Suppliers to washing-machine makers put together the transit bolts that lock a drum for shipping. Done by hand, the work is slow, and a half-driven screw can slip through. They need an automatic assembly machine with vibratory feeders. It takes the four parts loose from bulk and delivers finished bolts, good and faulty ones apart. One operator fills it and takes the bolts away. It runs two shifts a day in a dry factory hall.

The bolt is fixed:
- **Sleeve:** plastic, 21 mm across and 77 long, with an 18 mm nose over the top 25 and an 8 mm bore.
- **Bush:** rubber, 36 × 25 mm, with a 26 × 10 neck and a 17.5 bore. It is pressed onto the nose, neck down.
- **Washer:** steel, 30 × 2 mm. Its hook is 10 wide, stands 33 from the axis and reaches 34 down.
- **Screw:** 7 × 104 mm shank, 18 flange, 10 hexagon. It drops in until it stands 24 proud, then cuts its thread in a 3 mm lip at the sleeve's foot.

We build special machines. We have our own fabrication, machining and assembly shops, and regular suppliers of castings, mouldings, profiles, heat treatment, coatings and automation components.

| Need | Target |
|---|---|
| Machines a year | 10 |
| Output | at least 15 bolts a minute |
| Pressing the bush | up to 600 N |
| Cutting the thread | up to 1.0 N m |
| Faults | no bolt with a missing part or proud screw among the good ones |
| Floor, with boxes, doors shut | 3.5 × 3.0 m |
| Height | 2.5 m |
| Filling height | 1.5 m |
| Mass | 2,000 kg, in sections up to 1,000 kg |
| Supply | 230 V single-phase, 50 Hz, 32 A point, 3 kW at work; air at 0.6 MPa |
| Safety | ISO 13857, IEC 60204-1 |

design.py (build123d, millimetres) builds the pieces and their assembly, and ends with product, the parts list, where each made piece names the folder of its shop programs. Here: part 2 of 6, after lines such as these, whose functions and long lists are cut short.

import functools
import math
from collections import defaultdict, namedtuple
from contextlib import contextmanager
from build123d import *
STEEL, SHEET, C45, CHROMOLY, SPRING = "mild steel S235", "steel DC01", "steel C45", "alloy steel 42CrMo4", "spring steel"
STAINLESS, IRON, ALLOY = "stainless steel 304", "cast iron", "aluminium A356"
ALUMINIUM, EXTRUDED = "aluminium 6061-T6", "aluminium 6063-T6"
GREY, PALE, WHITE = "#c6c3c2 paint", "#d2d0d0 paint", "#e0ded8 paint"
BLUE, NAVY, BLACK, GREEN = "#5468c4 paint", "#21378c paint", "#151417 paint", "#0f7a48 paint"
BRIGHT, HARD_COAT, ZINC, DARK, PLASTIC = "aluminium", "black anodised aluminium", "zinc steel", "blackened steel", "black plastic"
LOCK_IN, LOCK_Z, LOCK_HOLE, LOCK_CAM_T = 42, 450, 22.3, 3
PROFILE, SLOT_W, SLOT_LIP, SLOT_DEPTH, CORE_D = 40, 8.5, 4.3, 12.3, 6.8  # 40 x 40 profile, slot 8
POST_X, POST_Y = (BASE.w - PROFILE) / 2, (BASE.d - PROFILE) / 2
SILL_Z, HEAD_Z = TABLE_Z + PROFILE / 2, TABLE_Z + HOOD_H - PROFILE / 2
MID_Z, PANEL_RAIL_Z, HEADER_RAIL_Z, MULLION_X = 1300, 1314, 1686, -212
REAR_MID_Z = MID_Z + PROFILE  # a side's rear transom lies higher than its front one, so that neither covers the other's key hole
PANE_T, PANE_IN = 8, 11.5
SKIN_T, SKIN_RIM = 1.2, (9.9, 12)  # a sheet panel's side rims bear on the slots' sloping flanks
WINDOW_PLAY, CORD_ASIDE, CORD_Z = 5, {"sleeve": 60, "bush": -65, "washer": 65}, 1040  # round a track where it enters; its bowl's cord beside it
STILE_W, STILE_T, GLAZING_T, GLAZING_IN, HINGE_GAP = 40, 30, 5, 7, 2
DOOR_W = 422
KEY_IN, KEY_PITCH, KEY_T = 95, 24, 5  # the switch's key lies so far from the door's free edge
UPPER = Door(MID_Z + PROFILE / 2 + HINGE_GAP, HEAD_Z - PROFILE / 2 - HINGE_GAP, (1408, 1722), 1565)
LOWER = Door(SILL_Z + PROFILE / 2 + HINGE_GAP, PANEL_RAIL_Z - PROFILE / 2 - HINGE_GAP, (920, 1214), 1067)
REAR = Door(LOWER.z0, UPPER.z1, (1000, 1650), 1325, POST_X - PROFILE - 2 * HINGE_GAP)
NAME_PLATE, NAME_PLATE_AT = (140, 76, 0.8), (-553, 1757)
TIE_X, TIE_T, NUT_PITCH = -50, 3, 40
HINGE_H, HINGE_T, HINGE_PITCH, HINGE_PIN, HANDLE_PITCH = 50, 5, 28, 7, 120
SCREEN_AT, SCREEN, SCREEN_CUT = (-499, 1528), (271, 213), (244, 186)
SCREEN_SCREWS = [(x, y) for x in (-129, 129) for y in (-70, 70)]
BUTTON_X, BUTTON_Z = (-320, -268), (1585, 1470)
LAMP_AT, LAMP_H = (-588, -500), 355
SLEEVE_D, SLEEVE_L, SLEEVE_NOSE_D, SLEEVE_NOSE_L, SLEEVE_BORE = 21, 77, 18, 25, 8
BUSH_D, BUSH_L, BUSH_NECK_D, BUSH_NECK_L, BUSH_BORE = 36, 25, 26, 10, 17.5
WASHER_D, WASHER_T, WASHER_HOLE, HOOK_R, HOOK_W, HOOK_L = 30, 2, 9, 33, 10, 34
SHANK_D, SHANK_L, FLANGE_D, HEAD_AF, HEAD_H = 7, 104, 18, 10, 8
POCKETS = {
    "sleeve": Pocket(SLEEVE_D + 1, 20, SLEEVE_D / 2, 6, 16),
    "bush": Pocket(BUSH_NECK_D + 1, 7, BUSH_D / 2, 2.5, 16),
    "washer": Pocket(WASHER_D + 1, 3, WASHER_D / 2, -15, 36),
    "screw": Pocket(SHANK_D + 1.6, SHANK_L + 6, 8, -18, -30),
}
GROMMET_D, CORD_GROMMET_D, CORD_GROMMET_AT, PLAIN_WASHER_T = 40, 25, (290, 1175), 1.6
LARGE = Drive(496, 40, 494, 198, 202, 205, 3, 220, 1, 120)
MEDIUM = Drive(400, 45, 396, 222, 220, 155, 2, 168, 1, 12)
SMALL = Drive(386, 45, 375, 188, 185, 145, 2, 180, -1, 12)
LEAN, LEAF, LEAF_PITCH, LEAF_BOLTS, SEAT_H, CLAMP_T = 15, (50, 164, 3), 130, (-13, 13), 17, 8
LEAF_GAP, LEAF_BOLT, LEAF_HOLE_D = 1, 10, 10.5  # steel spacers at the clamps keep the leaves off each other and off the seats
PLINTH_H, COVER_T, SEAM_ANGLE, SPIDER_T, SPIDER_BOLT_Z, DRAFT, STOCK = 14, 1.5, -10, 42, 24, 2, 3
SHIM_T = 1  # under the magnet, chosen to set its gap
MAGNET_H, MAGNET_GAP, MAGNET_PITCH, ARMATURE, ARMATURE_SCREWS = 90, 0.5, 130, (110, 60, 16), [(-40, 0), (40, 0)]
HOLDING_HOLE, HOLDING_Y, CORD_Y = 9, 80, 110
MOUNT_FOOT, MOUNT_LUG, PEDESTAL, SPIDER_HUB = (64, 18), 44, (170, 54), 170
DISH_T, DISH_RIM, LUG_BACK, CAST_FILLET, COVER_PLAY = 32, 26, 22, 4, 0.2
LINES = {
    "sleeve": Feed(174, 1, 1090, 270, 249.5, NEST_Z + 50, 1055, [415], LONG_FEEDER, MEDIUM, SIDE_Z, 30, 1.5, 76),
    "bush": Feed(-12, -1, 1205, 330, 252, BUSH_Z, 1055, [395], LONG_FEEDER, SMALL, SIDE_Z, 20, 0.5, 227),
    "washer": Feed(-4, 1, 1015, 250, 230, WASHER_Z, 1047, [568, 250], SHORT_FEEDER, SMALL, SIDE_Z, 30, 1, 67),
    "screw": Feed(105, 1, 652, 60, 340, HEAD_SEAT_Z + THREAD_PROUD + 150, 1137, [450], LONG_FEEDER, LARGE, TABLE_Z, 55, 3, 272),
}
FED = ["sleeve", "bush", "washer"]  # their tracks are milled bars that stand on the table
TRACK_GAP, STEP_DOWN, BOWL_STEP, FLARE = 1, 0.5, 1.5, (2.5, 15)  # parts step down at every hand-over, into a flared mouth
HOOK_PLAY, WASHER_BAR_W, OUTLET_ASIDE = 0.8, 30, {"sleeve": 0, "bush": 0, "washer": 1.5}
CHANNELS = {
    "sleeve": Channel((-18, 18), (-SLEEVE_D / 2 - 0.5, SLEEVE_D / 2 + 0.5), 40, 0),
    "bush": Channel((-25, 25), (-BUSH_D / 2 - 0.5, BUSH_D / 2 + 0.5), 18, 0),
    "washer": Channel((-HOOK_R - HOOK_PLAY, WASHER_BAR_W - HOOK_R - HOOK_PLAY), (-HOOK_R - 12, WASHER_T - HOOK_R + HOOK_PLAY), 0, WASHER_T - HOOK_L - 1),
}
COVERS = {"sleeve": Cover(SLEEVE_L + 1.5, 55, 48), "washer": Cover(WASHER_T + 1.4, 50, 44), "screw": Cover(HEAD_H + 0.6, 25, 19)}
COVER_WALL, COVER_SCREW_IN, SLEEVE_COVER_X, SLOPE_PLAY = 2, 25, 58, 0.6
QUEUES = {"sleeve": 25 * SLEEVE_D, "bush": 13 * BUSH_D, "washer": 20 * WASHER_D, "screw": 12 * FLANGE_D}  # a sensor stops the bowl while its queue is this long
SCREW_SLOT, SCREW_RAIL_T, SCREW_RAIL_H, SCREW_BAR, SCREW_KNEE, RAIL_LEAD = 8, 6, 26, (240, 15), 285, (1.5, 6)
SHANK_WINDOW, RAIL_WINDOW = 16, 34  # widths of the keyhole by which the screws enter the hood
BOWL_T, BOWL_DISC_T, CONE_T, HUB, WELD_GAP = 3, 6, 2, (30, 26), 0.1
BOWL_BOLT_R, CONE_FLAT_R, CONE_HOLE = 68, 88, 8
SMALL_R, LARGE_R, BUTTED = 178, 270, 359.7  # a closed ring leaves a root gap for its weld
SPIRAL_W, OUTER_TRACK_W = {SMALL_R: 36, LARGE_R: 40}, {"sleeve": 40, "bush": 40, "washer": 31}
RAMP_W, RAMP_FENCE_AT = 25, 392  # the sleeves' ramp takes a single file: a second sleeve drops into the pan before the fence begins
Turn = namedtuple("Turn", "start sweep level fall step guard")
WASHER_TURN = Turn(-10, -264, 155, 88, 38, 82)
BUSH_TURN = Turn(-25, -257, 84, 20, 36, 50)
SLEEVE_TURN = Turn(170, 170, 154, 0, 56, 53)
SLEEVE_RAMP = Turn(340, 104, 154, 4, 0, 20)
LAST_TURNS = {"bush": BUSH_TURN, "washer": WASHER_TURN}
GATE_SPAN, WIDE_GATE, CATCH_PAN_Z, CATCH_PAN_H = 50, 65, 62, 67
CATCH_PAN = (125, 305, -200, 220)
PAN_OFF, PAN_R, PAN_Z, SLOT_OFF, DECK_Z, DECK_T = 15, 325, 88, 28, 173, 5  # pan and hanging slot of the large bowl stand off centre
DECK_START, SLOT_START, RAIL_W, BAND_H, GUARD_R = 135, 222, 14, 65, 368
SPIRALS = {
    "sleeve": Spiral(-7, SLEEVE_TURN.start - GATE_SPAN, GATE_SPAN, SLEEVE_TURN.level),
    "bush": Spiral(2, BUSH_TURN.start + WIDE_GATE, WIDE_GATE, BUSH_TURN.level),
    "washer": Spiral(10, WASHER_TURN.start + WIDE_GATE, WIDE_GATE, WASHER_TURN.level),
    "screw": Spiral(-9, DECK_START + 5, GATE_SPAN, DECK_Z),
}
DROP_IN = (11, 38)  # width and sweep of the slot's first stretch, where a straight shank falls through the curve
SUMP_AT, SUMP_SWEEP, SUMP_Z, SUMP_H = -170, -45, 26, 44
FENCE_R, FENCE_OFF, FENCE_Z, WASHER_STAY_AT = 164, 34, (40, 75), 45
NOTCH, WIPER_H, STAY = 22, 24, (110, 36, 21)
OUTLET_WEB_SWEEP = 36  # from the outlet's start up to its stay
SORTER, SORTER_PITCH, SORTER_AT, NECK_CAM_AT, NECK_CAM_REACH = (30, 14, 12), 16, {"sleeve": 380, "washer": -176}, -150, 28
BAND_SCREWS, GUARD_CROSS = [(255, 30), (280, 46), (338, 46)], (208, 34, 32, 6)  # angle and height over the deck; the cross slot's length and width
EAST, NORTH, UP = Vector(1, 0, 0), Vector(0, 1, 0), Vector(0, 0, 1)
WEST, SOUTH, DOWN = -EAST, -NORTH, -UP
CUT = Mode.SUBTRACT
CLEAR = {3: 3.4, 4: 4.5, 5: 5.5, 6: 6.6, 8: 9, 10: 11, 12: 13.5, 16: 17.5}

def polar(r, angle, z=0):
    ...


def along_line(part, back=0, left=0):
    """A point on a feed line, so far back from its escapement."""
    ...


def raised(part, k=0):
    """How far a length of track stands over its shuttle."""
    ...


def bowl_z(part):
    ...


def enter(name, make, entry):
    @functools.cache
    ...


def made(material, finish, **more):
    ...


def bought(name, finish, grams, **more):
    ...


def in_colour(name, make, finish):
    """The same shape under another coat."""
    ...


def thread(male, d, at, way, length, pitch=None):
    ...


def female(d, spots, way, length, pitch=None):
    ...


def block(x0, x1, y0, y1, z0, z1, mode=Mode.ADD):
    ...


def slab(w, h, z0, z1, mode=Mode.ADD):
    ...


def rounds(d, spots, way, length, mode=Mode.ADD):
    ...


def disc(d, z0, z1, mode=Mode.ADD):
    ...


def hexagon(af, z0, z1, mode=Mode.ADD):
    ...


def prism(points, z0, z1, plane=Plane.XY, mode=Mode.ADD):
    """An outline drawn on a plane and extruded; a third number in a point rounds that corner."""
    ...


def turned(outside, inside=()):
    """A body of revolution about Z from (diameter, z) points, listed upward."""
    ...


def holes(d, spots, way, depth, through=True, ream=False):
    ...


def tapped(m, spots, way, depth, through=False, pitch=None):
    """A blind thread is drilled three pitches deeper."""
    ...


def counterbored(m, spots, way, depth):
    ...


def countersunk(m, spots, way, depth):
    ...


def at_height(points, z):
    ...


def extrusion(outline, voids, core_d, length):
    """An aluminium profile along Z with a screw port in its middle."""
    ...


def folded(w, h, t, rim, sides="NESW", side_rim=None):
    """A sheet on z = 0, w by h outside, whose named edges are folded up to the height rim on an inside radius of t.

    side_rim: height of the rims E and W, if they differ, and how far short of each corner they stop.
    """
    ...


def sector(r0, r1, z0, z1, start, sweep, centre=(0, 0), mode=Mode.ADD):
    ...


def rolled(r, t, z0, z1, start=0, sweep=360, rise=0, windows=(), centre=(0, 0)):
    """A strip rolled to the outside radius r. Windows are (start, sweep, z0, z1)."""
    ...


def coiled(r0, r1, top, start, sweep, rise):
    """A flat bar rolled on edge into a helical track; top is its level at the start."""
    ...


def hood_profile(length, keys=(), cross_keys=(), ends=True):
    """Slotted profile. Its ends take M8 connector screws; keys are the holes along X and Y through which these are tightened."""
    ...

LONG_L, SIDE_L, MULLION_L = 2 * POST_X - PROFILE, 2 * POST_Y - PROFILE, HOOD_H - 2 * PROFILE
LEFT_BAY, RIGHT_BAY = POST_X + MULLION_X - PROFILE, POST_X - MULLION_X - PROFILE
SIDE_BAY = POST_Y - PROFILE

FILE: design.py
@made(EXTRUDED, BRIGHT)
def make_door_transom():
    return hood_profile(RIGHT_BAY)


TIE_SCREWS = [spot for s in (-1, 1) for spot in ((0, s * NUT_PITCH / 2), (TIE_X + s * NUT_PITCH / 2, 0))]


@made(STEEL, ZINC)
def make_rail_tie():
    """Joins the panel rail to the mullion from inside, for the door transom bars a key's way to that end"""
    with BuildPart() as p:
        prism([(15, -32, 3), (15, 32, 3), (-15, 32), (TIE_X - 32, 12, 3), (TIE_X - 32, -12, 3), (-15, -32)], 0, TIE_T)
        holes(CLEAR[5], at_height(TIE_SCREWS, TIE_T), DOWN, TIE_T)
    return p.part


@made(EXTRUDED, BRIGHT)
def make_side_transom():
    return hood_profile(SIDE_BAY)


@functools.cache
def slot_strip(length):
    def make_slot_strip():
        half = [(SLOT_W / 2, 0), (SLOT_W / 2, -SLOT_LIP), (SLOT_W / 2 + 0.4, -SLOT_LIP), (3.7, -6), (3.1, -6), (3.1, -1)]
        with BuildPart() as p:
            prism([*half, *[(-x, y) for x, y in half[::-1]]], 0, length)
        return p.part

    entry = dict(bought=f"slot cover strip for slot 8, {length:g} long", finish=PLASTIC, material="PVC", grams=round(length * 0.025, 1))
    return enter(f"Slot strip {length:g}", make_slot_strip, entry)


def slot_nut(m, spots, length):
    with BuildPart() as p:
        prism([(-8, -SLOT_LIP), (-8, -7.5), (-5, -11.5), (5, -11.5), (8, -7.5), (8, -SLOT_LIP)], -length / 2, length / 2)
        tapped(m, spots, SOUTH, 11.5 - SLOT_LIP, through=True)
    return p.part


HINGE_NUT_TAPS, CATCH_NUT_TAPS = [(0, -SLOT_LIP, s * HINGE_PITCH / 2) for s in (-1, 1)], [(0, -SLOT_LIP, s * 20) for s in (-1, 1)]


@bought("slot nut 8, twice M6 at 28", ZINC, 30, threads=female(6, HINGE_NUT_TAPS, SOUTH, 11.5 - SLOT_LIP))
def make_hinge_nut():
    return slot_nut(6, HINGE_NUT_TAPS, HINGE_H - 4)


@bought("slot nut 8, twice M5 at 40", ZINC, 38, threads=female(5, CATCH_NUT_TAPS, SOUTH, 11.5 - SLOT_LIP))
def make_catch_nut():
    return slot_nut(5, CATCH_NUT_TAPS, 56)


def infill(bay, z0, z1):
    """Width and height of what fills a bay between the rails at two heights."""
    return bay + 2 * PANE_IN, z1 - z0 - PROFILE + 2 * PANE_IN


def crossing(part):
    """The y at which a track passes the hood's side."""
    end, heading = along_line(part), math.radians(LINES[part].heading)
    return round(end.Y - (math.copysign(POST_X, math.cos(heading)) + end.X) * math.tan(heading))


def on_side_pane(part, y, z):
    """Where a point of the hood's side lies on the pane that a track passes, seen from outside."""
    return (y - math.copysign(POST_Y / 2, y)) * (1 if part == "sleeve" else -1), z - (SILL_Z + (REAR_MID_Z if y > 0 else MID_Z)) / 2


def pane(w, h, t=PANE_T, track=None, notch=PANE_IN + 1):
    """Its corners are notched for the connector screws. A track's window fits too closely for a hand."""
    with BuildPart() as p:
        with BuildSketch():
            Rectangle(w, h)
            if notch:
                with GridLocations(w, h, 2, 2):
                    RectangleRounded(2 * notch, 2 * notch, 2, mode=CUT)
            if track:
                y, line, (right, left) = crossing(track), LINES[track], CHANNELS[track].sides
                low, high = line.under, line.floor + raised(track) + (COVERS[track].gap + COVER_WALL if track in COVERS else BUSH_L)
                wide = COVERS[track].leg if track == "washer" else left - right + 2 * COVER_WALL
                with Locations(on_side_pane(track, y + right - COVER_WALL + wide / 2, (low + high) / 2)):
                    RectangleRounded(wide + 2 * WINDOW_PLAY, high - low + 2 * WINDOW_PLAY, 5, mode=CUT)
                with Locations(on_side_pane(track, y + CORD_ASIDE[track], CORD_Z)):
                    Circle(CORD_GROMMET_D / 2, mode=CUT)
        extrude(amount=t)
    return p.part


@made("polycarbonate", "clear")
def make_upper_side_pane():
    return pane(*infill(SIDE_BAY, MID_Z, HEAD_Z))


@made("polycarbonate", "clear")
def make_lower_side_pane():
    return pane(*infill(SIDE_BAY, SILL_Z, MID_Z))


@made("polycarbonate", "clear")
def make_sleeve_track_pane():
    return pane(*infill(SIDE_BAY, SILL_Z, REAR_MID_Z), track="sleeve")


@made("polycarbonate", "clear")
def make_bush_track_pane():
    return pane(*infill(SIDE_BAY, SILL_Z, REAR_MID_Z), track="bush")


@made("polycarbonate", "clear")
def make_washer_track_pane():
    return pane(*infill(SIDE_BAY, SILL_Z, MID_Z), track="washer")


@made("polycarbonate", "clear")
def make_upper_rear_pane():
    return pane(*infill(SIDE_BAY, REAR_MID_Z, HEAD_Z))


@bought("self-adhesive rating plate 140 x 76", BRIGHT, 23)
def make_name_plate():
    with BuildPart() as p:
        with BuildSketch():
            RectangleRounded(*NAME_PLATE[:2], 4)
        extrude(amount=NAME_PLATE[2])
    return p.part


LEFT_BAY_X, RIGHT_BAY_X = (MULLION_X - POST_X) / 2, (MULLION_X + POST_X) / 2


def on_panel(x, z):
    """Where a point of the front lies on the control panel, whose y points down."""
    return x - LEFT_BAY_X, (PANEL_RAIL_Z + HEADER_RAIL_Z) / 2 - z


@made(SHEET, PALE)
def make_header_panel():
    with BuildPart() as p:
        folded(*infill(LEFT_BAY, HEADER_RAIL_Z, HEAD_Z), SKIN_T, PANE_T, side_rim=SKIN_RIM)
    return p.part


@made(SHEET, PALE)
def make_control_panel():
    x, y = on_panel(*SCREEN_AT)
    with BuildPart() as p:
        folded(*infill(LEFT_BAY, PANEL_RAIL_Z, HEADER_RAIL_Z), SKIN_T, PANE_T, side_rim=SKIN_RIM)
        with BuildSketch():
            with Locations((x, y)):
                RectangleRounded(*SCREEN_CUT, 2)
        extrude(amount=SKIN_T, mode=CUT)
        holes(CLEAR[4], [(x + u, y + v, SKIN_T) for u, v in SCREEN_SCREWS], DOWN, SKIN_T)
        holes(LOCK_HOLE, [(*on_panel(u, z), SKIN_T) for u in BUTTON_X for z in BUTTON_Z], DOWN, SKIN_T)  # 22 mm buttons, IEC 60947-5-1
    return p.part


@made(SHEET, PALE)
def make_blank_panel():
    """The screw track enters through a keyhole in its top edge, too narrow for a hand (ISO 13857); that edge has no rim"""
    w, h = infill(RIGHT_BAY, SILL_Z, MID_Z)
    end = along_line("screw")
    x = round(end.X + (POST_Y + PANE_T / 2 + end.Y) * math.tan(math.radians(LINES["screw"].heading - 90)) - RIGHT_BAY_X)
    with BuildPart() as p:
        folded(w, h, SKIN_T, PANE_T, "NEW", SKIN_RIM)
        for wide, depth in ((RAIL_WINDOW, SCREW_RAIL_H), (SHANK_WINDOW, SHANK_L)):
            y = (SILL_Z + MID_Z) / 2 - LINES["screw"].floor + depth + WINDOW_PLAY
            prism([(x - wide / 2, -h / 2), (x + wide / 2, -h / 2), (x + wide / 2, y, 4), (x - wide / 2, y, 4)], 0, SKIN_T, mode=CUT)
        holes(CORD_GROMMET_D, [(CORD_GROMMET_AT[0] - RIGHT_BAY_X, (SILL_Z + MID_Z) / 2 - CORD_GROMMET_AT[1], SKIN_T)], DOWN, SKIN_T)
    return p.part


@made("polycarbonate", "#d2d0d0 plastic")
def make_roof():
    """Lies in the slots of the head rails"""
    with BuildPart() as p:
        w, d = LONG_L / 2, SIDE_L / 2
        block(-w - PANE_IN, w + PANE_IN, 1 - d, d - 1, 0, PANE_T)
        block(1 - w, w - 1, -d - PANE_IN, d + PANE_IN, 0, PANE_T)
        fillet(p.edges().filter_by(Axis.Z).filter_by_position(Axis.X, -w, w).filter_by_position(Axis.Y, -d, d), 2)  # the inner corners, for the milling cutter
        holes(LOCK_HOLE, [(*LAMP_AT, PANE_T)], DOWN, PANE_T)
    return p.part


def door_profile(length):
    """Smooth door section: x across its width with the glazing groove at +x, the front face at -y."""
    w, t, g, depth = STILE_W / 2, STILE_T / 2, GLAZING_T / 2 + 0.3, GLAZING_IN + 0.8
    outline = [(-w, -t), (w, -t), (w, -g), (w - depth, -g), (w - depth, g), (w, g), (w, t), (-w, t)]
    voids = [[(3.5 - w, s * 5.5), (w - 3.5, s * 5.5), (w - 3.5, s * (t - 3.5)), (3.5 - w, s * (t - 3.5))] for s in (-1, 1)]
    voids += [[(3.5 - w, -2.5), (-5.5, -2.5), (-5.5, 2.5), (3.5 - w, 2.5)]]
    extrusion(outline, voids, 5, length)


def stile(door, hinged):
    length = door.z1 - door.z0
    with BuildPart() as p:
        door_profile(length)
        countersunk(6, [(-STILE_W / 2, 0, z) for z in (STILE_W / 2, length - STILE_W / 2)], EAST, STILE_W)
        tapped(6, [(0, -STILE_T / 2, z - door.z0) for z in (hinge_screws if hinged else handle_screws)(door)], NORTH, STILE_T / 2 + 5.5, through=True)
    return p.part


def hinge_screws(door):
    return [z + s * HINGE_PITCH / 2 for z in door.hinges for s in (-1, 1)]


def handle_screws(door):
    return [door.handle + s * HANDLE_PITCH / 2 for s in (-1, 1)]


@made(EXTRUDED, BRIGHT)
def make_upper_hinge_stile():
    return stile(UPPER, hinged=True)


@made(EXTRUDED, BRIGHT)
def make_upper_handle_stile():
    return stile(UPPER, hinged=False)


@made(EXTRUDED, BRIGHT)
def make_lower_hinge_stile():
    return stile(LOWER, hinged=True)


@made(EXTRUDED, BRIGHT)
def make_lower_handle_stile():
    return stile(LOWER, hinged=False)


@made(EXTRUDED, BRIGHT)
def make_rear_hinge_stile():
    return stile(REAR, hinged=True)


@made(EXTRUDED, BRIGHT)
def make_rear_handle_stile():
    return stile(REAR, hinged=False)


def door_rail(keyed, w=DOOR_W):
    length, key = w - 2 * STILE_W, KEY_IN - STILE_W
    with BuildPart() as p:
        door_profile(length)
        tapped(6, [(0, 0, 0)], UP, 18)
        tapped(6, [(0, 0, length)], DOWN, 18)
        if keyed:  # at both ends, for a door of either hand
            tapped(4, [(0, STILE_T / 2, z + s * KEY_PITCH / 2) for z in (key, length - key) for s in (-1, 1)], SOUTH, STILE_T / 2 - 1, through=True)
    return p.part


@made(EXTRUDED, BRIGHT)
def make_door_rail():
    return door_rail(keyed=False)


@made(EXTRUDED, BRIGHT)
def make_key_rail():
    return door_rail(keyed=True)


@made(EXTRUDED, BRIGHT)
def make_rear_door_rail():
    return door_rail(keyed=False, w=REAR.w)


@made(EXTRUDED, BRIGHT)
def make_rear_key_rail():
    return door_rail(keyed=True, w=REAR.w)


def door_pane(door):
    inset = 2 * (STILE_W - GLAZING_IN)
    return pane(door.w - inset, door.z1 - door.z0 - inset, GLAZING_T, notch=0)


@made("polycarbonate", "clear")
def make_upper_door_pane():
    return door_pane(UPPER)


@made("polycarbonate", "clear")
def make_lower_door_pane():
    return door_pane(LOWER)


@made("polycarbonate", "clear")
def make_rear_door_pane():
    return door_pane(REAR)


DOOR_HINGE = "zinc hinge for 40 profile, 50 high"
LEAF_HOLE = (PROFILE + HINGE_GAP) / 2


def hinge_leaf(side):
    """About the pin, with the frame's face at y = HINGE_PIN; the frame's leaf (-1) holds the pin in two knuckles."""
    with BuildPart() as p:
        block(side * 7, side * 35, HINGE_PIN - HINGE_T, HINGE_PIN, -HINGE_H / 2, HINGE_H / 2)
        fillet(p.edges().filter_by(Axis.Y).group_by(Axis.X)[0 if side < 0 else -1], 4)
        for z0, z1 in [(-HINGE_H / 2, -12), (12, HINGE_H / 2)] if side < 0 else [(-11.9, 11.9)]:
            disc(13, z0, z1)
            block(0, side * 7, HINGE_PIN - HINGE_T, HINGE_PIN - 0.5, z0, z1)
        disc(5 if side < 0 else 5.1, -12, 12, Mode.ADD if side < 0 else CUT)
        countersunk(6, [(side * LEAF_HOLE, HINGE_PIN - HINGE_T, s * HINGE_PITCH / 2) for s in (-1, 1)], NORTH, HINGE_T)
    return p.part


@bought(DOOR_HINGE, BRIGHT, 55, material="zinc")
def make_frame_leaf():
    return hinge_leaf(-1)


@bought(DOOR_HINGE, BRIGHT, 50, material="zinc")
def make_door_leaf():
    return hinge_leaf(1)


@bought("bridge handle, 120 centres", PLASTIC, 45, material="PA6-GF30")
def make_handle():
    h = HANDLE_PITCH / 2
    with BuildPart() as p:
        prism([(-h - 10, 0), (-h - 10, 14, 3), (-h + 8, 38, 14), (h - 8, 38, 14), (h + 10, 14, 3), (h + 10, 0), (h - 10, 0), (h - 14, 28, 8), (14 - h, 28, 8), (10 - h, 0)], -11, 11, Plane.XZ)
        rounds(10.5, [(s * h, 0, 8) for s in (-1, 1)], UP, 40, CUT)
        rounds(CLEAR[6], [(s * h, 0, 0) for s in (-1, 1)], UP, 8, CUT)
    return p.part


SWITCH_T = 9


@bought("coded safety door switch 24 V with a 30 N magnetic catch", PLASTIC, 70)
def make_door_switch():
    """On the rear face of a hood rail, reaching behind its door"""
    with BuildPart() as p:
        block(-30, 30, 0, SWITCH_T, -52, 10)
        block(-30, 30, STILE_T + KEY_T - PROFILE, 0, -52, -32)
        rounds(CLEAR[5], [(s * 20, 0, 0) for s in (-1, 1)], NORTH, SWITCH_T, CUT)
    return p.part


@bought("coded key with catch plate for a safety door switch", PLASTIC, 14)
def make_switch_key():
    with BuildPart() as p:
        slab(40, 18, 0, KEY_T)
        countersunk(4, [(s * KEY_PITCH / 2, 0, KEY_T) for s in (-1, 1)], DOWN, KEY_T)
    return p.part


TOUCHSCREEN = "touchscreen 10.1 inch, 24 V 10 W"


@bought(TOUCHSCREEN, "#cfc8c8 plastic", 800, threads=female(4, at_height(SCREEN_SCREWS, 0), DOWN, 6))
def make_touchscreen():
    with BuildPart() as p:
        with BuildSketch(Plane.XY.offset(-10)):
            RectangleRounded(*SCREEN, 5)
        extrude(amount=10)
        chamfer(p.edges().group_by(Axis.Z)[0], 2)
        slab(SCREEN_CUT[0] - 3, SCREEN_CUT[1] - 3, 0, 32)
        slab(SCREEN[0] - 8, 146, -10, -9.4, CUT)
        slab(223, 126, -10, -7, CUT)
        tapped(4, at_height(SCREEN_SCREWS, 0), DOWN, 6)
    return p.part


@bought(TOUCHSCREEN, "#f6fbff plastic", 200)
def make_display():
    with BuildPart() as p:
        slab(223, 126, -9, -7)
    return p.part


BUTTON_THREAD = [thread(True, 22, (0, 0, 0), UP, 14, 1.5)]


def push_button(head):
    with BuildPart() as p:
        turned([*head, (29, -6), (29, 0), (22, 0), (22, 14), (20, 14), (20, 45)])
    return p.part


@bought("selector switch 22 mm, manual and automatic, 24 V", PLASTIC, 45, threads=BUTTON_THREAD)
def make_selector():
    with BuildPart() as p:
        add(push_button([(24, -10), (24, -6)]))
        with Locations(Rot(0, 0, 45)):
            slab(23, 6, -22, -10)
    return p.part


@bought("start button 22 mm, 24 V", "#2fc08a plastic", 40, threads=BUTTON_THREAD)
def make_start_button():
    return push_button([(18, -13), (23, -11), (23, -6)])


@bought("emergency stop button 22 mm, latching, two break contacts, 24 V", "#b81c3c plastic", 55, threads=BUTTON_THREAD)
def make_stop_button():
    return push_button([(16, -24), (27, -21), (29, -15), (20, -13), (20, -6)])


@bought("reset button 22 mm, 24 V", "#f4cf3c plastic", 40, threads=BUTTON_THREAD)
def make_reset_button():
    return push_button([(18, -13), (23, -11), (23, -6)])


@bought("three-colour LED signal lamp with buzzer, 24 V 4 W", "#e4e6ea plastic", 320, threads=[thread(True, 22, (0, 0, 0), DOWN, 14, 1.5)])
def make_signal_lamp():
    with BuildPart() as p:
        turned([(22, -14), (22, 0), (44, 0), (44, 6), (20, 12), (20, 110), (26, 150), (42, 205), (46, 215), (46, LAMP_H - 25), (40, LAMP_H - 9), (24, LAMP_H)])
    return p.part


# ================================================================ bowl drives
def taper(height):
    return height * math.tan(math.radians(DRAFT))


def frustum(d, z0, z1, spots=((0, 0),)):
    with Locations(*at_height(spots, z0)):
        Cone(d / 2, d / 2 - taper(z1 - z0), z1 - z0, align=(Align.CENTER, Align.CENTER, Align.MIN))


def pad(x0, x1, y0, y1, z0, z1, turns=(0,), y1_top=None):
    """A drafted cast boss, repeated about Z; its y1 side may lean further."""
    k, way = taper(z1 - z0), math.copysign(1, y1 - y0)
    outlines = []
    for z, a, b, c, d in [(z0, x0, x1, y0, y1), (z1, x0 + k, x1 - k, y0 + way * k, y1 - way * k if y1_top is None else y1_top)]:
        with BuildSketch(Plane.XY.offset(z)) as outline:
            with Locations(((a + b) / 2, (c + d) / 2)):
                RectangleRounded(b - a, abs(d - c), 8)
        outlines.append(outline.sketch.face())
    boss = loft(outlines, ruled=True, mode=Mode.PRIVATE)
    with Locations(*[Rot(0, 0, a) for a in turns]):
        add(boss)


SPRING_TURNS = (45, 135, 225, 315)


def lower_bolt_z(drive):
    return drive.base_t + drive.height - SPIDER_BOLT_Z - LEAF_PITCH * math.cos(math.radians(LEAN))


def spring_seat(drive, z, turn=0):
    """The leaning face that a spring pack is bolted to; z is the height of the bolt in the middle of the pack."""
    sin, cos = math.sin(math.radians(LEAN)), math.cos(math.radians(LEAN))
    normal = Vector(0, drive.hand * cos, sin)
    middle = Vector(drive.spring_r, drive.hand * LEAF_PITCH / 2 * sin, z)
    seat = Plane(middle - normal * (drive.leaves * (LEAF[2] + LEAF_GAP) + LEAF_GAP) / 2, x_dir=WEST * drive.hand, z_dir=normal)
    return Plane(Rot(0, 0, turn) * seat.location)


def spring_lugs(drive, bolt_z, z0, z1):
    seat = spring_seat(drive, bolt_z)
    face = lambda z: seat.origin.Y + drive.hand * (STOCK - (z - seat.origin.Z) * math.tan(math.radians(LEAN)))
    half, knee = LEAF[0] / 2 + 8, max(z0, bolt_z - SPIDER_BOLT_Z - STOCK)
    pad(drive.spring_r - half, drive.spring_r + half, -drive.hand * LUG_BACK, face(knee), knee, z1, SPRING_TURNS, face(z1))
    if knee > z0:
        k = taper(knee - z0)
        pad(drive.spring_r - half - k, drive.spring_r + half + k, -drive.hand * (LUG_BACK + k), face(knee) + drive.hand * k, z0, knee, SPRING_TURNS)


def machine_seats(drive, bolt_z):
    for turn in SPRING_TURNS:
        seat = spring_seat(drive, bolt_z, turn)
        with Locations(seat * Pos(0, -SEAT_H - 1, 0)):
            Box(LEAF[0] + 20, 50, 2 * STOCK, align=(Align.CENTER, Align.MIN, Align.MIN), mode=CUT)
        tapped(LEAF_BOLT, [seat.from_local_coords((x, 0)) for x in LEAF_BOLTS], -seat.z_dir, 22.5)


def magnet_z(drive):
    return drive.base_t + drive.height - SPIDER_T - ARMATURE[2] - MAGNET_GAP - MAGNET_H - SHIM_T


def cover_screws(drive):
    return [SEAM_ANGLE + s * drive.cover_screws for s in (-1, 1)]


def plinth_r(drive):
    return drive.cover_d / 2 - COVER_T - COVER_PLAY


def base_casting(drive):
    """The counterweight: a dish whose rim carries the cover, four spring lugs and the magnet's pedestal."""
    t, feet = drive.base_t, [tuple(polar(drive.foot_r, 90 * k))[:2] for k in range(4)]
    dish_r, depth = plinth_r(drive) - DISH_RIM, t + PLINTH_H - DISH_T
    with BuildPart() as p:
        frustum(drive.base_d + 2 * taper(t), 0, t)
        if drive.foot_r + 30 > drive.base_d / 2:
            frustum(60 + 2 * taper(t), 0, t, feet)
        frustum(2 * plinth_r(drive), t, t + PLINTH_H)
        with Locations((0, 0, DISH_T)):
            Cone(dish_r - taper(depth), dish_r, depth, align=(Align.CENTER, Align.CENTER, Align.MIN), mode=CUT)
        fillet(p.edges().filter_by_position(Axis.Z, DISH_T - 0.1, DISH_T + 0.1).filter_by(GeomType.CIRCLE), CAST_FILLET)
        pad(-PEDESTAL[0] / 2, PEDESTAL[0] / 2, -PEDESTAL[1] / 2, PEDESTAL[1] / 2, DISH_T, magnet_z(drive) + STOCK)
        fillet(p.faces().filter_by(Plane.XY).sort_by(Axis.Z)[1].inner_wires().edges(), CAST_FILLET)
        spring_lugs(drive, lower_bolt_z(drive), DISH_T, lower_bolt_z(drive) + SEAT_H)
    return p.part


def drive_base(drive):
    with BuildPart() as p:
        add(base_casting(drive))
        slab(*PEDESTAL, magnet_z(drive), magnet_z(drive) + STOCK, CUT)
        machine_seats(drive, lower_bolt_z(drive))
        tapped(10, [polar(drive.foot_r, 90 * k) for k in range(4)], UP, 16)
        tapped(8, [(s * MAGNET_PITCH / 2, 0, magnet_z(drive)) for s in (-1, 1)], DOWN, 20)
        holes(HOLDING_HOLE, [(0, s * HOLDING_Y, 0) for s in (-1, 1)], UP, DISH_T)
        tapped(16, [(0, CORD_Y, 0)], UP, DISH_T, through=True, pitch=1.5)
        for a in cover_screws(drive):
            tapped(5, [polar(plinth_r(drive), a, drive.base_t + PLINTH_H / 2)], -polar(1, a), 12)
    return p.part


def bowl_bolts(z):
    return [polar(BOWL_BOLT_R, turn, z) for turn in SPRING_TURNS]


def spider_casting(drive):
    """The four-armed top member, drawn upside down: the bowl lies against z = 0."""
    with BuildPart() as p:
        frustum(SPIDER_HUB, -STOCK, SPIDER_T + STOCK)
        pad(40, drive.spring_r, -drive.hand * (LUG_BACK - 2), drive.hand * 8, -STOCK, SPIDER_T - 8, SPRING_TURNS)
        spring_lugs(drive, SPIDER_BOLT_Z, -STOCK, SPIDER_T + STOCK)
    return p.part


def spider(drive):
    with BuildPart() as p:
        add(spider_casting(drive))
        for z in (-STOCK, SPIDER_T):
            disc(drive.base_d, z, z + STOCK, CUT)
        machine_seats(drive, SPIDER_BOLT_Z)
        tapped(12, bowl_bolts(0), UP, SPIDER_T, through=True)
        counterbored(8, at_height(ARMATURE_SCREWS, 0), UP, SPIDER_T)
    return p.part


def drive_cover(drive):
    r = drive.cover_d / 2
    with BuildPart() as p:
        rolled(r, COVER_T, 0, drive.cover_h, SEAM_ANGLE + 0.5, 359)
        for a in cover_screws(drive):
            holes(CLEAR[5], [polar(r, a, PLINTH_H / 2)], -polar(1, a), 2 * COVER_T)
    return p.part


@made(IRON, "#2440a8 paint")
def make_large_drive_base():
    return drive_base(LARGE)


@made(IRON, NAVY)
def make_medium_drive_base():
    return drive_base(MEDIUM)


@made(IRON, NAVY)
def make_small_drive_base():
    return drive_base(SMALL)


@made(ALLOY, BRIGHT)
def make_large_spider():
    return spider(LARGE)


@made(ALLOY, BRIGHT)
def make_medium_spider():
    return spider(MEDIUM)


@made(ALLOY, BRIGHT)
def make_small_spider():
    return spider(SMALL)


@made(SHEET, WHITE)
def make_large_cover():
    return drive_cover(LARGE)


@made(SHEET, WHITE)
def make_medium_cover():
    return drive_cover(MEDIUM)


@made(SHEET, WHITE)
def make_small_cover():
    return drive_cover(SMALL)

@bought("weld-on draw latch, 50 long", WHITE, 12, material=STEEL)
def make_seam_latch():
    r = LARGE.cover_d / 2
    with BuildPart() as p:
        sector(r, r + 1.5, -7, 7, SEAM_ANGLE - 9, 11)
        sector(r + 1.5, r + 5, -4, 4, SEAM_ANGLE - 8, 6)
    return p.part


@made(SPRING, DARK)
def make_leaf_spring():
    with BuildPart() as p:
        with BuildSketch():
            RectangleRounded(*LEAF[:2], 3)
        extrude(amount=LEAF[2])
        holes(LEAF_HOLE_D, [(x, s * LEAF_PITCH / 2, LEAF[2]) for x in LEAF_BOLTS for s in (-1, 1)], DOWN, LEAF[2])
    return p.part


def clamp_plate(t):
    with BuildPart() as p:
        with BuildSketch():
            RectangleRounded(LEAF[0], 2 * SEAT_H, 3)
        extrude(amount=t)
        holes(CLEAR[LEAF_BOLT], [(x, 0, t) for x in LEAF_BOLTS], DOWN, t)
    return p.part


@made(STEEL, ZINC)
def make_spring_clamp():
    return clamp_plate(CLAMP_T)


@made(SHEET, ZINC)
def make_leaf_spacer():
    return clamp_plate(LEAF_GAP)


@bought("cable gland M16 x 1.5 with strain relief and a long thread, for a 7 cord", PLASTIC, 12, material="PA6 V0", threads=[thread(True, 16, (0, 0, 0), DOWN, DISH_T, 1.5)])
def make_cord_gland():
    with BuildPart() as p:
        turned([(16, -DISH_T - 1), (16, 0), (18, 0), (18, 16), (13, 21)], [(14, -DISH_T - 1), (10, 3 - DISH_T), (10, 8), (7, 10), (7, 21)])
        hexagon(20, 0, 5)
        disc(10, 0, 5, CUT)
    return p.part


@made(SHEET, ZINC)
def make_magnet_shim():
    with BuildPart() as p:
        slab(MAGNET_PITCH + 22, PEDESTAL[1] - 8, 0, SHIM_T)
        holes(CLEAR[8], [(s * MAGNET_PITCH / 2, 0, SHIM_T) for s in (-1, 1)], DOWN, SHIM_T)
    return p.part


MAGNET = "electromagnetic actuator for bowl feeders, 220 V 50 Hz 2 A: potted coil on an E core, with its armature"


@bought(MAGNET, PLASTIC, 3800, material=STEEL)
def make_magnet():
    with BuildPart() as p:
        slab(MAGNET_PITCH + 22, 70, 0, 8)
        slab(104, 50, 8, MAGNET_H)
        slab(68, 84, 20, MAGNET_H - 8)
        rounds(CLEAR[8], [(s * MAGNET_PITCH / 2, 0, 0) for s in (-1, 1)], UP, 8, CUT)
    return p.part


@bought(MAGNET, ZINC, 810, material=STEEL, threads=female(8, at_height(ARMATURE_SCREWS, 0), UP, ARMATURE[2]))
def make_armature():
    with BuildPart() as p:
        slab(*ARMATURE[:2], 0, ARMATURE[2])
        tapped(8, at_height(ARMATURE_SCREWS, 0), UP, ARMATURE[2], through=True)
    return p.part


@functools.cache
def rubber_mount(free, sag):
    h = free - sag

    def make_rubber_mount():
        with BuildPart() as p:
            turned([(10, -12), (10, 0), (42, 0), (42, 2), (38, h / 2), (42, h - 2), (42, h), (10, h), (10, h + 12)])
        return p.part

    studs = [thread(True, 10, (0, 0, 0), DOWN, 12), thread(True, 10, (0, 0, h), UP, 12)]
    return enter(f"Rubber mount {h:g}", make_rubber_mount, dict(bought=f"anti-vibration mount 42 x {free}, M10 studs, {h:g} high under its load", finish="#1c2450 paint", grams=60 + 1.6 * free, threads=studs))


@made(ALUMINIUM, BRIGHT)
def make_mount_foot():
    d, h = MOUNT_FOOT
    with BuildPart() as p:
        with BuildSketch() as sole:
            Circle(d / 2)
            SlotCenterPoint((MOUNT_LUG / 2, 0), (MOUNT_LUG, 0), 20)
            fillet(sole.vertices().filter_by_position(Axis.X, d / 2 - 4, d / 2 - 0.5), 7)
        extrude(amount=6)
        disc(d, 6, h)
        tapped(10, [(0, 0, h)], DOWN, h, through=True)
        holes(CLEAR[6], [(MOUNT_LUG, 0, 6)], DOWN, 6)
    return p.part


# ================================================================ bowls: 3 mm stainless, TIG welded, then coated
def spiral_radii(r):
    return r - BOWL_T - WELD_GAP - SPIRAL_W[r], r - BOWL_T - WELD_GAP


def bowl_disc(r):
    with BuildPart() as p:
        disc(2 * r, 0, BOWL_DISC_T)
        sector(spiral_radii(r)[0] - 0.3, r + 1, 0, BOWL_DISC_T, -NOTCH / 2, NOTCH, mode=CUT)
        holes(CLEAR[12], bowl_bolts(BOWL_DISC_T), DOWN, BOWL_DISC_T)
    return p.part


def cone_line(r):
    """The underside of the conical floor, drawn upside down, as (radius, height)."""
    return [(CONE_FLAT_R, 0), (round(spiral_radii(r)[0]) - 2, HUB[1])]


def bowl_cone(r):
    (r0, z0), (r1, z1) = cone_line(r)
    slope = math.atan2(z1 - z0, r1 - r0)
    outer = [(r1 + CONE_T * math.sin(slope), z1 - CONE_T * math.cos(slope)), (r0 + CONE_T * math.tan(slope / 2), -CONE_T)]
    with BuildPart() as p:
        with BuildSketch(Plane.XZ):
            Polygon((CONE_HOLE / 2, 0), (r0, z0), (r1, z1), *outer, (CONE_HOLE / 2, -CONE_T), align=None)
        revolve(axis=Axis.Z)
        holes(CLEAR[12], bowl_bolts(0), DOWN, CONE_T)
    return p.part


def band(*sizes, **more):
    with BuildPart() as p:
        rolled(*sizes, **more)
    return p.part


def ramp(*sizes):
    with BuildPart() as p:
        coiled(*sizes)
    return p.part


def ledge(r0, r1, top, start, sweep):
    with BuildPart() as p:
        sector(r0, r1, top - BOWL_T, top, start, sweep)
    return p.part


def drum_r(part):
    return LARGE_R if part == "screw" else SMALL_R


def gate_angles(part):
    """Start and sweep of the gate, anticlockwise."""
    s = SPIRALS[part]
    return s.gate - s.span * (LINES[part].drive.hand < 0), s.span


def drum(part, height, window, landing_t=BOWL_T):
    """The bowl's wall: parts leave over the landing in its gate, and those that lay wrongly come back through the window."""
    gate = (gate_angles(part)[0] - WELD_GAP, SPIRALS[part].span + 2 * WELD_GAP, SPIRALS[part].level - landing_t, height)
    return band(drum_r(part), BOWL_T, BOWL_DISC_T, height, 68, BUTTED, windows=[gate, window])


def notch_angle(part):
    return LINES[part].feet + 90 * SPIRALS[part].quarters


def climbing(part):
    s, hand = SPIRALS[part], LINES[part].drive.hand
    start = notch_angle(part) - hand * (NOTCH / 2 - WELD_GAP)
    return Turn(start, s.gate - hand * WELD_GAP - start, BOWL_DISC_T - 0.2, BOWL_DISC_T - s.level - 1, 0, 0)


def spiral(part):
    t = climbing(part)
    return ramp(*spiral_radii(drum_r(part)), t.level, t.start, t.sweep, -t.fall)


def landing(part, outer):
    return ledge(spiral_radii(SMALL_R)[0], outer, SPIRALS[part].level, *gate_angles(part))


def track_radii(part):
    """The outer track's guard lines up with the outlet's outer wall."""
    half = WASHER_D / 2 + 1 if part == "washer" else CHANNELS[part].flanks[1]
    outer = LINES[part].r + OUTLET_ASIDE[part] + half - 2 * WELD_GAP
    return outer - OUTER_TRACK_W[part], outer


def level(t, angle):
    return t.level - t.fall * (angle - t.start) / t.sweep


def outer_track(part, t):
    return ramp(*track_radii(part), t.level, t.start, t.sweep, -t.fall)


def sorter_z(part):
    return round(level(SLEEVE_RAMP if part == "sleeve" else WASHER_TURN, SORTER_AT[part]) + 3)


def guard(part, t, sorter=False):
    r, low = track_radii(part)[1] + WELD_GAP, t.level - BOWL_T
    span = math.degrees((SORTER[0] + 0.2) / r)
    windows = [(SORTER_AT[part] - span / 2, span, sorter_z(part), sorter_z(part) + SORTER[1] + 1)] if sorter else []
    return band(r + BOWL_T, BOWL_T, low, low + t.guard, t.start, t.sweep, -t.fall, windows)


def riser_band(part, t):
    return band(track_radii(part)[0] - WELD_GAP, BOWL_T, t.level - t.step, t.level, t.start, t.sweep, -t.fall)


def gutter_radii(part):
    return SMALL_R + WELD_GAP, track_radii(part)[0] - BOWL_T - 2 * WELD_GAP


def gutter(part, t):
    return ramp(*gutter_radii(part), t.level - t.step + BOWL_T, t.start, t.sweep, -t.fall)


def gusset(w, h):
    with BuildPart() as p:
        prism([(0, 0), (0, -h), (4, -h), (w, -4), (w, 0)], 0, BOWL_T)
    return p.part


@made(STAINLESS, NAVY)
def make_small_bowl_disc():
    return bowl_disc(SMALL_R)


@made(STAINLESS, GREEN)
def make_small_bowl_cone():
    return bowl_cone(SMALL_R)


@made(STAINLESS, "stainless steel")
def make_bowl_hub():
    """Between floor and cone, round each of the bowl's bolts"""
    with BuildPart() as p:
        turned([(HUB[0] - 1, 0), (HUB[0], 0.5), (HUB[0], HUB[1] - 0.5), (HUB[0] - 1, HUB[1])])
        holes(CLEAR[12], [(0, 0, HUB[1])], DOWN, HUB[1])
    return p.part


def blade(length, h):
    with BuildPart() as p:
        block(0, length, 0, h, -BOWL_T / 2, BOWL_T / 2)
    return p.part


@made(STAINLESS, NAVY)
def make_wiper():
    """Stands aslant across a track and turns the parts off it"""
    return blade(160, WIPER_H)


@made(STAINLESS, NAVY)
def make_short_wiper():
    return blade(105, WIPER_H)


@made(STAINLESS, NAVY)
def make_outlet_stay():
    length, root, tip = STAY
    with BuildPart() as p:
        prism([(0, 0), (length, 0), (length, tip), (0, root)], -BOWL_T / 2, BOWL_T / 2)
    return p.part


@made(STAINLESS, BLACK)
def make_outlet_web():
    """Lies flat between drum and outlet, and carries the outlet along with the bowl's twist"""
    reach = LINES["sleeve"].r - CHANNELS["sleeve"].sides[1] - WELD_GAP
    with BuildPart() as p:
        prism([(0, 0), (reach, 0), (reach, reach * math.tan(math.radians(OUTLET_WEB_SWEEP)))], -BOWL_T / 2, BOWL_T / 2)
        disc(2 * (SMALL_R + WELD_GAP), -BOWL_T / 2, BOWL_T / 2, CUT)
    return p.part


SORTER_TAPS = [Vector(s * SORTER_PITCH / 2, SORTER[1] / 2, SORTER[2]) for s in (-1, 1)]


@made(STAINLESS, NAVY)
def make_sorter_block():
    """Holds a sensor and a nozzle, which blows a part that comes the wrong way round off the track"""
    w, h, t = SORTER
    with BuildPart() as p:
        block(-w / 2, w / 2, 0, h, 0, t)
        for m, at in zip((4, 5), SORTER_TAPS):
            tapped(m, [at], DOWN, t, through=True)
    return p.part


@bought("air nozzle M5, bore 1.5, with push-in for a 4 tube", "brass", 5, threads=[thread(True, 5, (0, 0, 0), DOWN, 10)])
def make_air_nozzle():
    with BuildPart() as p:
        turned([(5, -10), (5, 0), (8, 0), (8, 14)], [(1.5, -10), (1.5, 4), (4, 4), (4, 14)])
    return p.part


@made(STAINLESS, NAVY)
def make_track_gusset():
    return gusset(34, 30)


@made(STAINLESS, NAVY)
def make_narrow_gusset():
    return gusset(24, 54)


@made(STAINLESS, NAVY)
def make_pan_gusset():
    return gusset(42, 80)


black_cone, black_wiper = in_colour("Black cone", make_small_bowl_cone, BLACK), in_colour("Black wiper", make_wiper, BLACK)
black_track_gusset, black_narrow_gusset = in_colour("Black track gusset", make_track_gusset, BLACK), in_colour("Black narrow gusset", make_narrow_gusset, BLACK)
black_short_wiper, black_sorter_block = in_colour("Black short wiper", make_short_wiper, BLACK), in_colour("Black sorter block", make_sorter_block, BLACK)
WASHER_LANDING_R = 282


@made(STAINLESS, BLACK)
def make_washer_drum():
    return drum("washer", 205, (360 + SUMP_AT + SUMP_SWEEP, -SUMP_SWEEP, SUMP_Z, SUMP_Z + SUMP_H))


@made(STAINLESS, BLACK)
def make_washer_spiral():
    return spiral("washer")


@made(STAINLESS, BLACK)
def make_washer_landing():
    return landing("washer", WASHER_LANDING_R)


@made(STAINLESS, BLACK)
def make_washer_landing_guard():
    return band(WASHER_LANDING_R + BOWL_T, BOWL_T, WASHER_TURN.level - 25, WASHER_TURN.level + 20, WASHER_TURN.start, WIDE_GATE)


@made(STAINLESS, BLACK)
def make_washer_outer_track():
    return outer_track("washer", WASHER_TURN)


@made(STAINLESS, BLACK)
def make_washer_guard():
    return guard("washer", WASHER_TURN, sorter=True)


@made(STAINLESS, BLACK)
def make_washer_riser_band():
    return riser_band("washer", WASHER_TURN)


@made(STAINLESS, BLACK)
def make_washer_gutter():
    t = WASHER_TURN
    return gutter("washer", t._replace(sweep=SUMP_AT - t.start, fall=t.level - level(t, SUMP_AT)))


@made(STAINLESS, BLACK)
def make_sump_floor():
    return ledge(SMALL_R + WELD_GAP, track_radii("washer")[0] - WELD_GAP, SUMP_Z, SUMP_AT + 8, SUMP_SWEEP - 8)


@made(STAINLESS, BLACK)
def make_sump_wall():
    return band(track_radii("washer")[0] + BOWL_T, BOWL_T, SUMP_Z - BOWL_T, SUMP_Z + SUMP_H, SUMP_AT + 2, SUMP_SWEEP - 2)


FENCE_END = LINES["washer"].heading + 90


@made(STAINLESS, BLACK)
def make_hook_fence():
    """Curves out from the drum to the back of the hooks"""
    inside = FENCE_R - BOWL_T
    sweep = math.degrees(math.acos(((SMALL_R + WELD_GAP) ** 2 - inside**2 - FENCE_OFF**2) / (2 * inside * FENCE_OFF)))
    return band(FENCE_R, BOWL_T, *FENCE_Z, FENCE_END, sweep, centre=tuple(polar(FENCE_OFF, FENCE_END))[:2])


@made(STAINLESS, BLACK)
def make_fence_stay():
    return blade(FENCE_R + FENCE_OFF - BOWL_T - SMALL_R - WELD_GAP, FENCE_Z[1] - FENCE_Z[0])


@made(STAINLESS, BLACK)
def make_washer_stay():
    """Reaches under the outlet, below the hooks"""
    with BuildPart() as p:
        block(0, STAY[0], BOWL_DISC_T + 1, outlet_z("washer"), -BOWL_T, BOWL_T)
    return p.part


@made(STAINLESS, NAVY, inside=GREEN)
def make_bush_drum():
    return drum("bush", 128, (78, 36, 30, 70))


@made(STAINLESS, GREEN)
def make_bush_spiral():
    return spiral("bush")


@made(STAINLESS, GREEN)
def make_bush_landing():
    return landing("bush", track_radii("bush")[1])


@made(STAINLESS, NAVY, inside=GREEN)
def make_bush_landing_guard():
    return guard("bush", BUSH_TURN._replace(start=BUSH_TURN.start + 0.1, sweep=WIDE_GATE, fall=0))


@made(STAINLESS, GREEN)
def make_bush_outer_track():
    return outer_track("bush", BUSH_TURN)


@made(STAINLESS, NAVY, inside=GREEN)
def make_bush_guard():
    return guard("bush", BUSH_TURN)


@made(STAINLESS, NAVY)
def make_bush_riser_band():
    return riser_band("bush", BUSH_TURN)


@made(STAINLESS, NAVY)
def make_bush_gutter():
    return gutter("bush", BUSH_TURN)


@made(STAINLESS, GREEN)
def make_neck_cam():
    """Reaches under a bush that stands on its neck, and pushes any other over the track's edge"""
    r = track_radii("bush")[1]
    with BuildPart() as p:
        sector(r - NECK_CAM_REACH, r, 0, BOWL_T, 0, -30)
        prism([(0, 0), (r - 2, 0), tuple(polar(r - NECK_CAM_REACH - 1, -22))[:2]], 0, BOWL_T, mode=CUT)
    return p.part


@made(STAINLESS, NAVY, inside=GREEN)
def make_sleeve_drum():
    return drum("sleeve", 218, (2, 34, CATCH_PAN_Z + BOWL_T, 98))


@made(STAINLESS, GREEN)
def make_sleeve_spiral():
    return spiral("sleeve")


@made(STAINLESS, NAVY)
def make_sleeve_deck():
    t = SLEEVE_TURN
    with BuildPart() as p:
        sector(spiral_radii(SMALL_R)[0], track_radii("sleeve")[1], t.level - BOWL_T, t.level, *gate_angles("sleeve"))
        sector(*track_radii("sleeve"), t.level - BOWL_T, t.level, t.start, t.sweep)
    return p.part


@made(STAINLESS, NAVY, inside=GREEN)
def make_sleeve_guard():
    return guard("sleeve", SLEEVE_TURN._replace(start=SPIRALS["sleeve"].gate, sweep=SLEEVE_TURN.sweep + GATE_SPAN - 0.1))


@made(STAINLESS, NAVY)
def make_sleeve_riser_band():
    return riser_band("sleeve", SLEEVE_TURN._replace(start=SLEEVE_TURN.start + 0.1, sweep=SLEEVE_TURN.sweep - 0.1))


@made(STAINLESS, NAVY)
def make_sleeve_gutter():
    t = SLEEVE_TURN
    return ledge(*gutter_radii("sleeve"), t.level - t.step + BOWL_T, t.start, t.sweep)


RAMP_R = track_radii("sleeve")[1] - RAMP_W


@made(STAINLESS, GREEN)
def make_sleeve_ramp():
    t = SLEEVE_RAMP
    return ramp(RAMP_R, RAMP_R + RAMP_W, t.level, t.start, t.sweep, -t.fall)


@made(STAINLESS, GREEN)
def make_ramp_fence():
    t = SLEEVE_RAMP
    low, end = level(t, RAMP_FENCE_AT) - BOWL_T, t.start + t.sweep - 0.1
    return band(RAMP_R - WELD_GAP, BOWL_T, low, low + t.guard, RAMP_FENCE_AT, end - RAMP_FENCE_AT, level(t, end) - level(t, RAMP_FENCE_AT))


@made(STAINLESS, NAVY, inside=GREEN)
def make_sleeve_ramp_guard():
    return guard("sleeve", SLEEVE_RAMP, sorter=True)


# The upender, on the outlet: a sleeve tips off the ramp's end foot first, and a throat stands it up. Heights count from the groove's floor
UPENDER_H, UPENDER_L, THROAT_X, THROAT_Z = 170, 84, 27, (SLEEVE_L + 1.2, 108)


@made(STAINLESS, NAVY)
def make_upender_cheek():
    top = CHANNELS["sleeve"].top
    with BuildPart() as p:
        prism([(0, top), (40, top), (UPENDER_L, UPENDER_H - 25), (UPENDER_L, UPENDER_H, 5), (0, UPENDER_H, 5)], 0, BOWL_T)
    return p.part


@made(STAINLESS, NAVY)
def make_upender_back():
    return blade(SLEEVE_D + 0.8, SLEEVE_RAMP.level - SLEEVE_RAMP.fall - STEP_DOWN - outlet_z("sleeve") - running_h("sleeve"))


@made(STAINLESS, NAVY)
def make_upender_front():
    low, high = THROAT_Z
    with BuildPart() as p:
        prism([(THROAT_X, low), (SLEEVE_COVER_X - 2, low), (UPENDER_L, UPENDER_H - 20), (UPENDER_L, UPENDER_H), (UPENDER_L - 8, UPENDER_H), (THROAT_X, high, 20)], 0, SLEEVE_D + 0.8)
    return p.part


@made(STAINLESS, NAVY)
def make_catch_pan_floor():
    x0, x1, y0, y1 = CATCH_PAN
    with BuildPart() as p:
        prism([(0, 0), (x0, y0 + BOWL_T), (x1 - BOWL_T, y0 + BOWL_T, BOWL_T + 1), (x1 - BOWL_T, y1)], CATCH_PAN_Z, CATCH_PAN_Z + BOWL_T)
        disc(2 * SMALL_R, CATCH_PAN_Z, CATCH_PAN_Z + BOWL_T, CUT)
    return p.part


@made(STAINLESS, NAVY)
def make_catch_pan_wall():
    x0, x1, y0, y1 = CATCH_PAN
    with BuildPart() as p:
        folded(y1 - y0, CATCH_PAN_H, BOWL_T, x1 - x0, "W")
    return p.part


@made(STAINLESS, NAVY)
def make_ramp_stay():
    with BuildPart() as p:
        block(0, RAMP_R - BOWL_T - SMALL_R - 2 * WELD_GAP, -10, 10, 0, BOWL_T)
    return p.part


SLOT_CENTRE, SLOT_R, SLOT_END = (SLOT_OFF, 0), LINES["screw"].r, LINES["screw"].heading + 270
BAND_R, RAIL_R = SLOT_R - 10, SLOT_R + SCREW_SLOT / 2 + RAIL_W


@made(STAINLESS, NAVY)
def make_large_bowl_disc():
    return bowl_disc(LARGE_R)


@made(STAINLESS, NAVY)
def make_large_bowl_cone():
    return bowl_cone(LARGE_R)


@made(STAINLESS, NAVY)
def make_screw_drum():
    return drum("screw", 205, (20, 30, PAN_Z, PAN_Z + 34), DECK_T)


@made(STAINLESS, NAVY)
def make_screw_spiral():
    return spiral("screw")


@made(STAINLESS, NAVY)
def make_pan_floor():
    with BuildPart() as p:
        rounds(2 * PAN_R, [(PAN_OFF, 0, PAN_Z)], DOWN, BOWL_T)
        disc(2 * (LARGE_R + WELD_GAP), PAN_Z - BOWL_T, PAN_Z, CUT)
    return p.part


@made(STAINLESS, NAVY)
def make_pan_wall():
    return band(PAN_R, BOWL_T, PAN_Z, DECK_Z - DECK_T, 90, BUTTED, centre=(PAN_OFF, 0))


@made(STAINLESS, "stainless steel")
def make_hanging_deck():
    """Screws slide off the landing into the slot, swing down and ride to the outlet by their heads."""
    z0, half = DECK_Z - DECK_T, SCREW_SLOT / 2
    with BuildPart() as p:
        sector(LARGE_R - 2 * SLOT_OFF, GUARD_R - BOWL_T, z0, DECK_Z, DECK_START, SLOT_START - DECK_START, SLOT_CENTRE)
        sector(SLOT_R - 40, RAIL_R, z0, DECK_Z, SLOT_START, SLOT_END - SLOT_START, SLOT_CENTRE)
        disc(2 * (LARGE_R + WELD_GAP), z0, DECK_Z, CUT)
        sector(spiral_radii(LARGE_R)[0], LARGE_R + 10, z0, DECK_Z, *gate_angles("screw"))
        sector(SLOT_R - half, SLOT_R + half, z0, DECK_Z, SLOT_START + 3, SLOT_END - SLOT_START - 3, SLOT_CENTRE, CUT)
        wide, end = SLOT_R - half + DROP_IN[0], SLOT_START + 3 + DROP_IN[1]
        sector(SLOT_R, wide, z0, DECK_Z, SLOT_START + 3, DROP_IN[1], SLOT_CENTRE, CUT)
        prism([tuple(Vector(*SLOT_CENTRE) + polar(r, a))[:2] for r, a in ((SLOT_R, end - 1), (wide, end), (SLOT_R + 2, end + 8))], z0, DECK_Z, mode=CUT)
        with Locations(Pos(*SLOT_CENTRE) * Rot(0, 0, SLOT_END)):
            for s in (-1, 1):
                block(SLOT_R + s * half, SLOT_R + s * (half + RAIL_W), 0, LINES["screw"].outlet - TRACK_GAP / 2, z0, DECK_Z)
    return p.part


@made(STAINLESS, NAVY)
def make_upper_band():
    with BuildPart() as p:
        rolled(BAND_R, BOWL_T, DECK_Z, DECK_Z + BAND_H, SLOT_START - 4, SLOT_END - SLOT_START + 4, centre=SLOT_CENTRE)
        for a, z in BAND_SCREWS:
            holes(CLEAR[5], [Vector(*SLOT_CENTRE) + polar(BAND_R, a, DECK_Z + z)], -polar(1, a), BOWL_T + 1)
    return p.part


@made(STAINLESS, NAVY)
def make_entry_guard():
    a, z, length, w = GUARD_CROSS
    cross = [(a - math.degrees(u / GUARD_R) / 2, math.degrees(u / GUARD_R), DECK_Z + z - v / 2, DECK_Z + z + v / 2) for u, v in ((length, w), (w, length))]
    return band(GUARD_R, BOWL_T, DECK_Z - 22, DECK_Z + 75, DECK_START, SLOT_START - DECK_START, windows=cross, centre=SLOT_CENTRE)


@made(STAINLESS, NAVY)
def make_rail_bridge():
    """Carries the outer rail from the band, over the screws' heads."""
    w = RAIL_R - BAND_R
    with BuildPart() as p:
        prism([(0, 36), (w - 7, 36, 3), (w - 7, 0), (w, 0), (w, 52, 6), (0, 52)], 0, BOWL_T)
    return p.part


# ================================================================ straight tracks and escapements
def track_start(part):
    return LINES[part].run - LINES[part].outlet - TRACK_GAP


def track_length(part):
    """Of each length: one to a linear feeder."""
    return (track_start(part) - POCKETS[part].reach) / len(LINES[part].feeders) - TRACK_GAP


def length_start(part, k):
    return track_start(part) - k * (track_length(part) + TRACK_GAP)


def track_screws(part, k=0):
    return [length_start(part, k) - LINES[part].feeders[k] + x for x in LINES[part].unit.taps]


def running_h(part):
    return LINES[part].floor - LINES[part].under


def outlet_length(part):
    return LINES[part].outlet - TRACK_GAP / 2


def outlet_z(part):
    """From the bowl's underside to its outlet's."""
    if part == "sleeve":
        return LINES[part].under + raised(part) + STEP_DOWN - bowl_z(part)
    return LAST_TURNS[part].level - LAST_TURNS[part].fall - running_h(part)


def cover_holes(length):
    gaps = math.ceil(length / 300)
    return [COVER_SCREW_IN + k * (length - 2 * COVER_SCREW_IN) / gaps for k in range(gaps + 1)]


def cover_screw_z(part):
    """Over the running face."""
    return COVERS[part].gap + COVER_WALL - COVERS[part].screw


def level_eye(part):
    """Where the track-full sensor screws into the left side of the first length."""
    side = CHANNELS[part].sides[1] if part in FED else SCREW_SLOT / 2 + SCREW_RAIL_T
    return Vector(track_start(part) - QUEUES[part], side, running_h(part) + (12 if part in ("sleeve", "bush") else -14))


def track(part, length, flare, covered=None, on_feeder=False):
    """covered: where its cover begins."""
    c, h = CHANNELS[part], running_h(part)
    (right, left), (wider, lead) = c.flanks, flare
    with BuildPart() as p:
        block(0, length, *c.sides, 0, h + c.top)
        block(0, length, right, left, h + c.bottom, h + c.top, CUT)
        if wider:
            prism([(0, right - wider), (lead, right), (lead, left), (0, left + wider)], h + c.bottom, h + c.top, mode=CUT)
        if on_feeder:
            counterbored(4, [(x, sum(c.sides) / 2, h) for k in range(len(LINES[part].feeders)) for x in track_screws(part, k)], DOWN, h)
            tapped(6, [level_eye(part)], SOUTH, c.sides[1] - left, through=True)
        if covered is not None:
            spots = lambda y: [(covered + x, y, h + cover_screw_z(part)) for x in cover_holes(length - covered)]
            if part == "washer":
                tapped(4, spots(c.sides[0]), NORTH, 7.5)
            else:
                for y, way in zip(c.sides, (NORTH, SOUTH)):
                    tapped(4, spots(y), way, c.sides[1] - left, through=True)
    return p.part


OUTLET_FLARES = {"sleeve": (0, 0), "bush": (4, 30), "washer": (12.5, 120)}


def straight_track(part):
    return track(part, track_length(part), FLARE, 0 if part in COVERS else None, on_feeder=True)
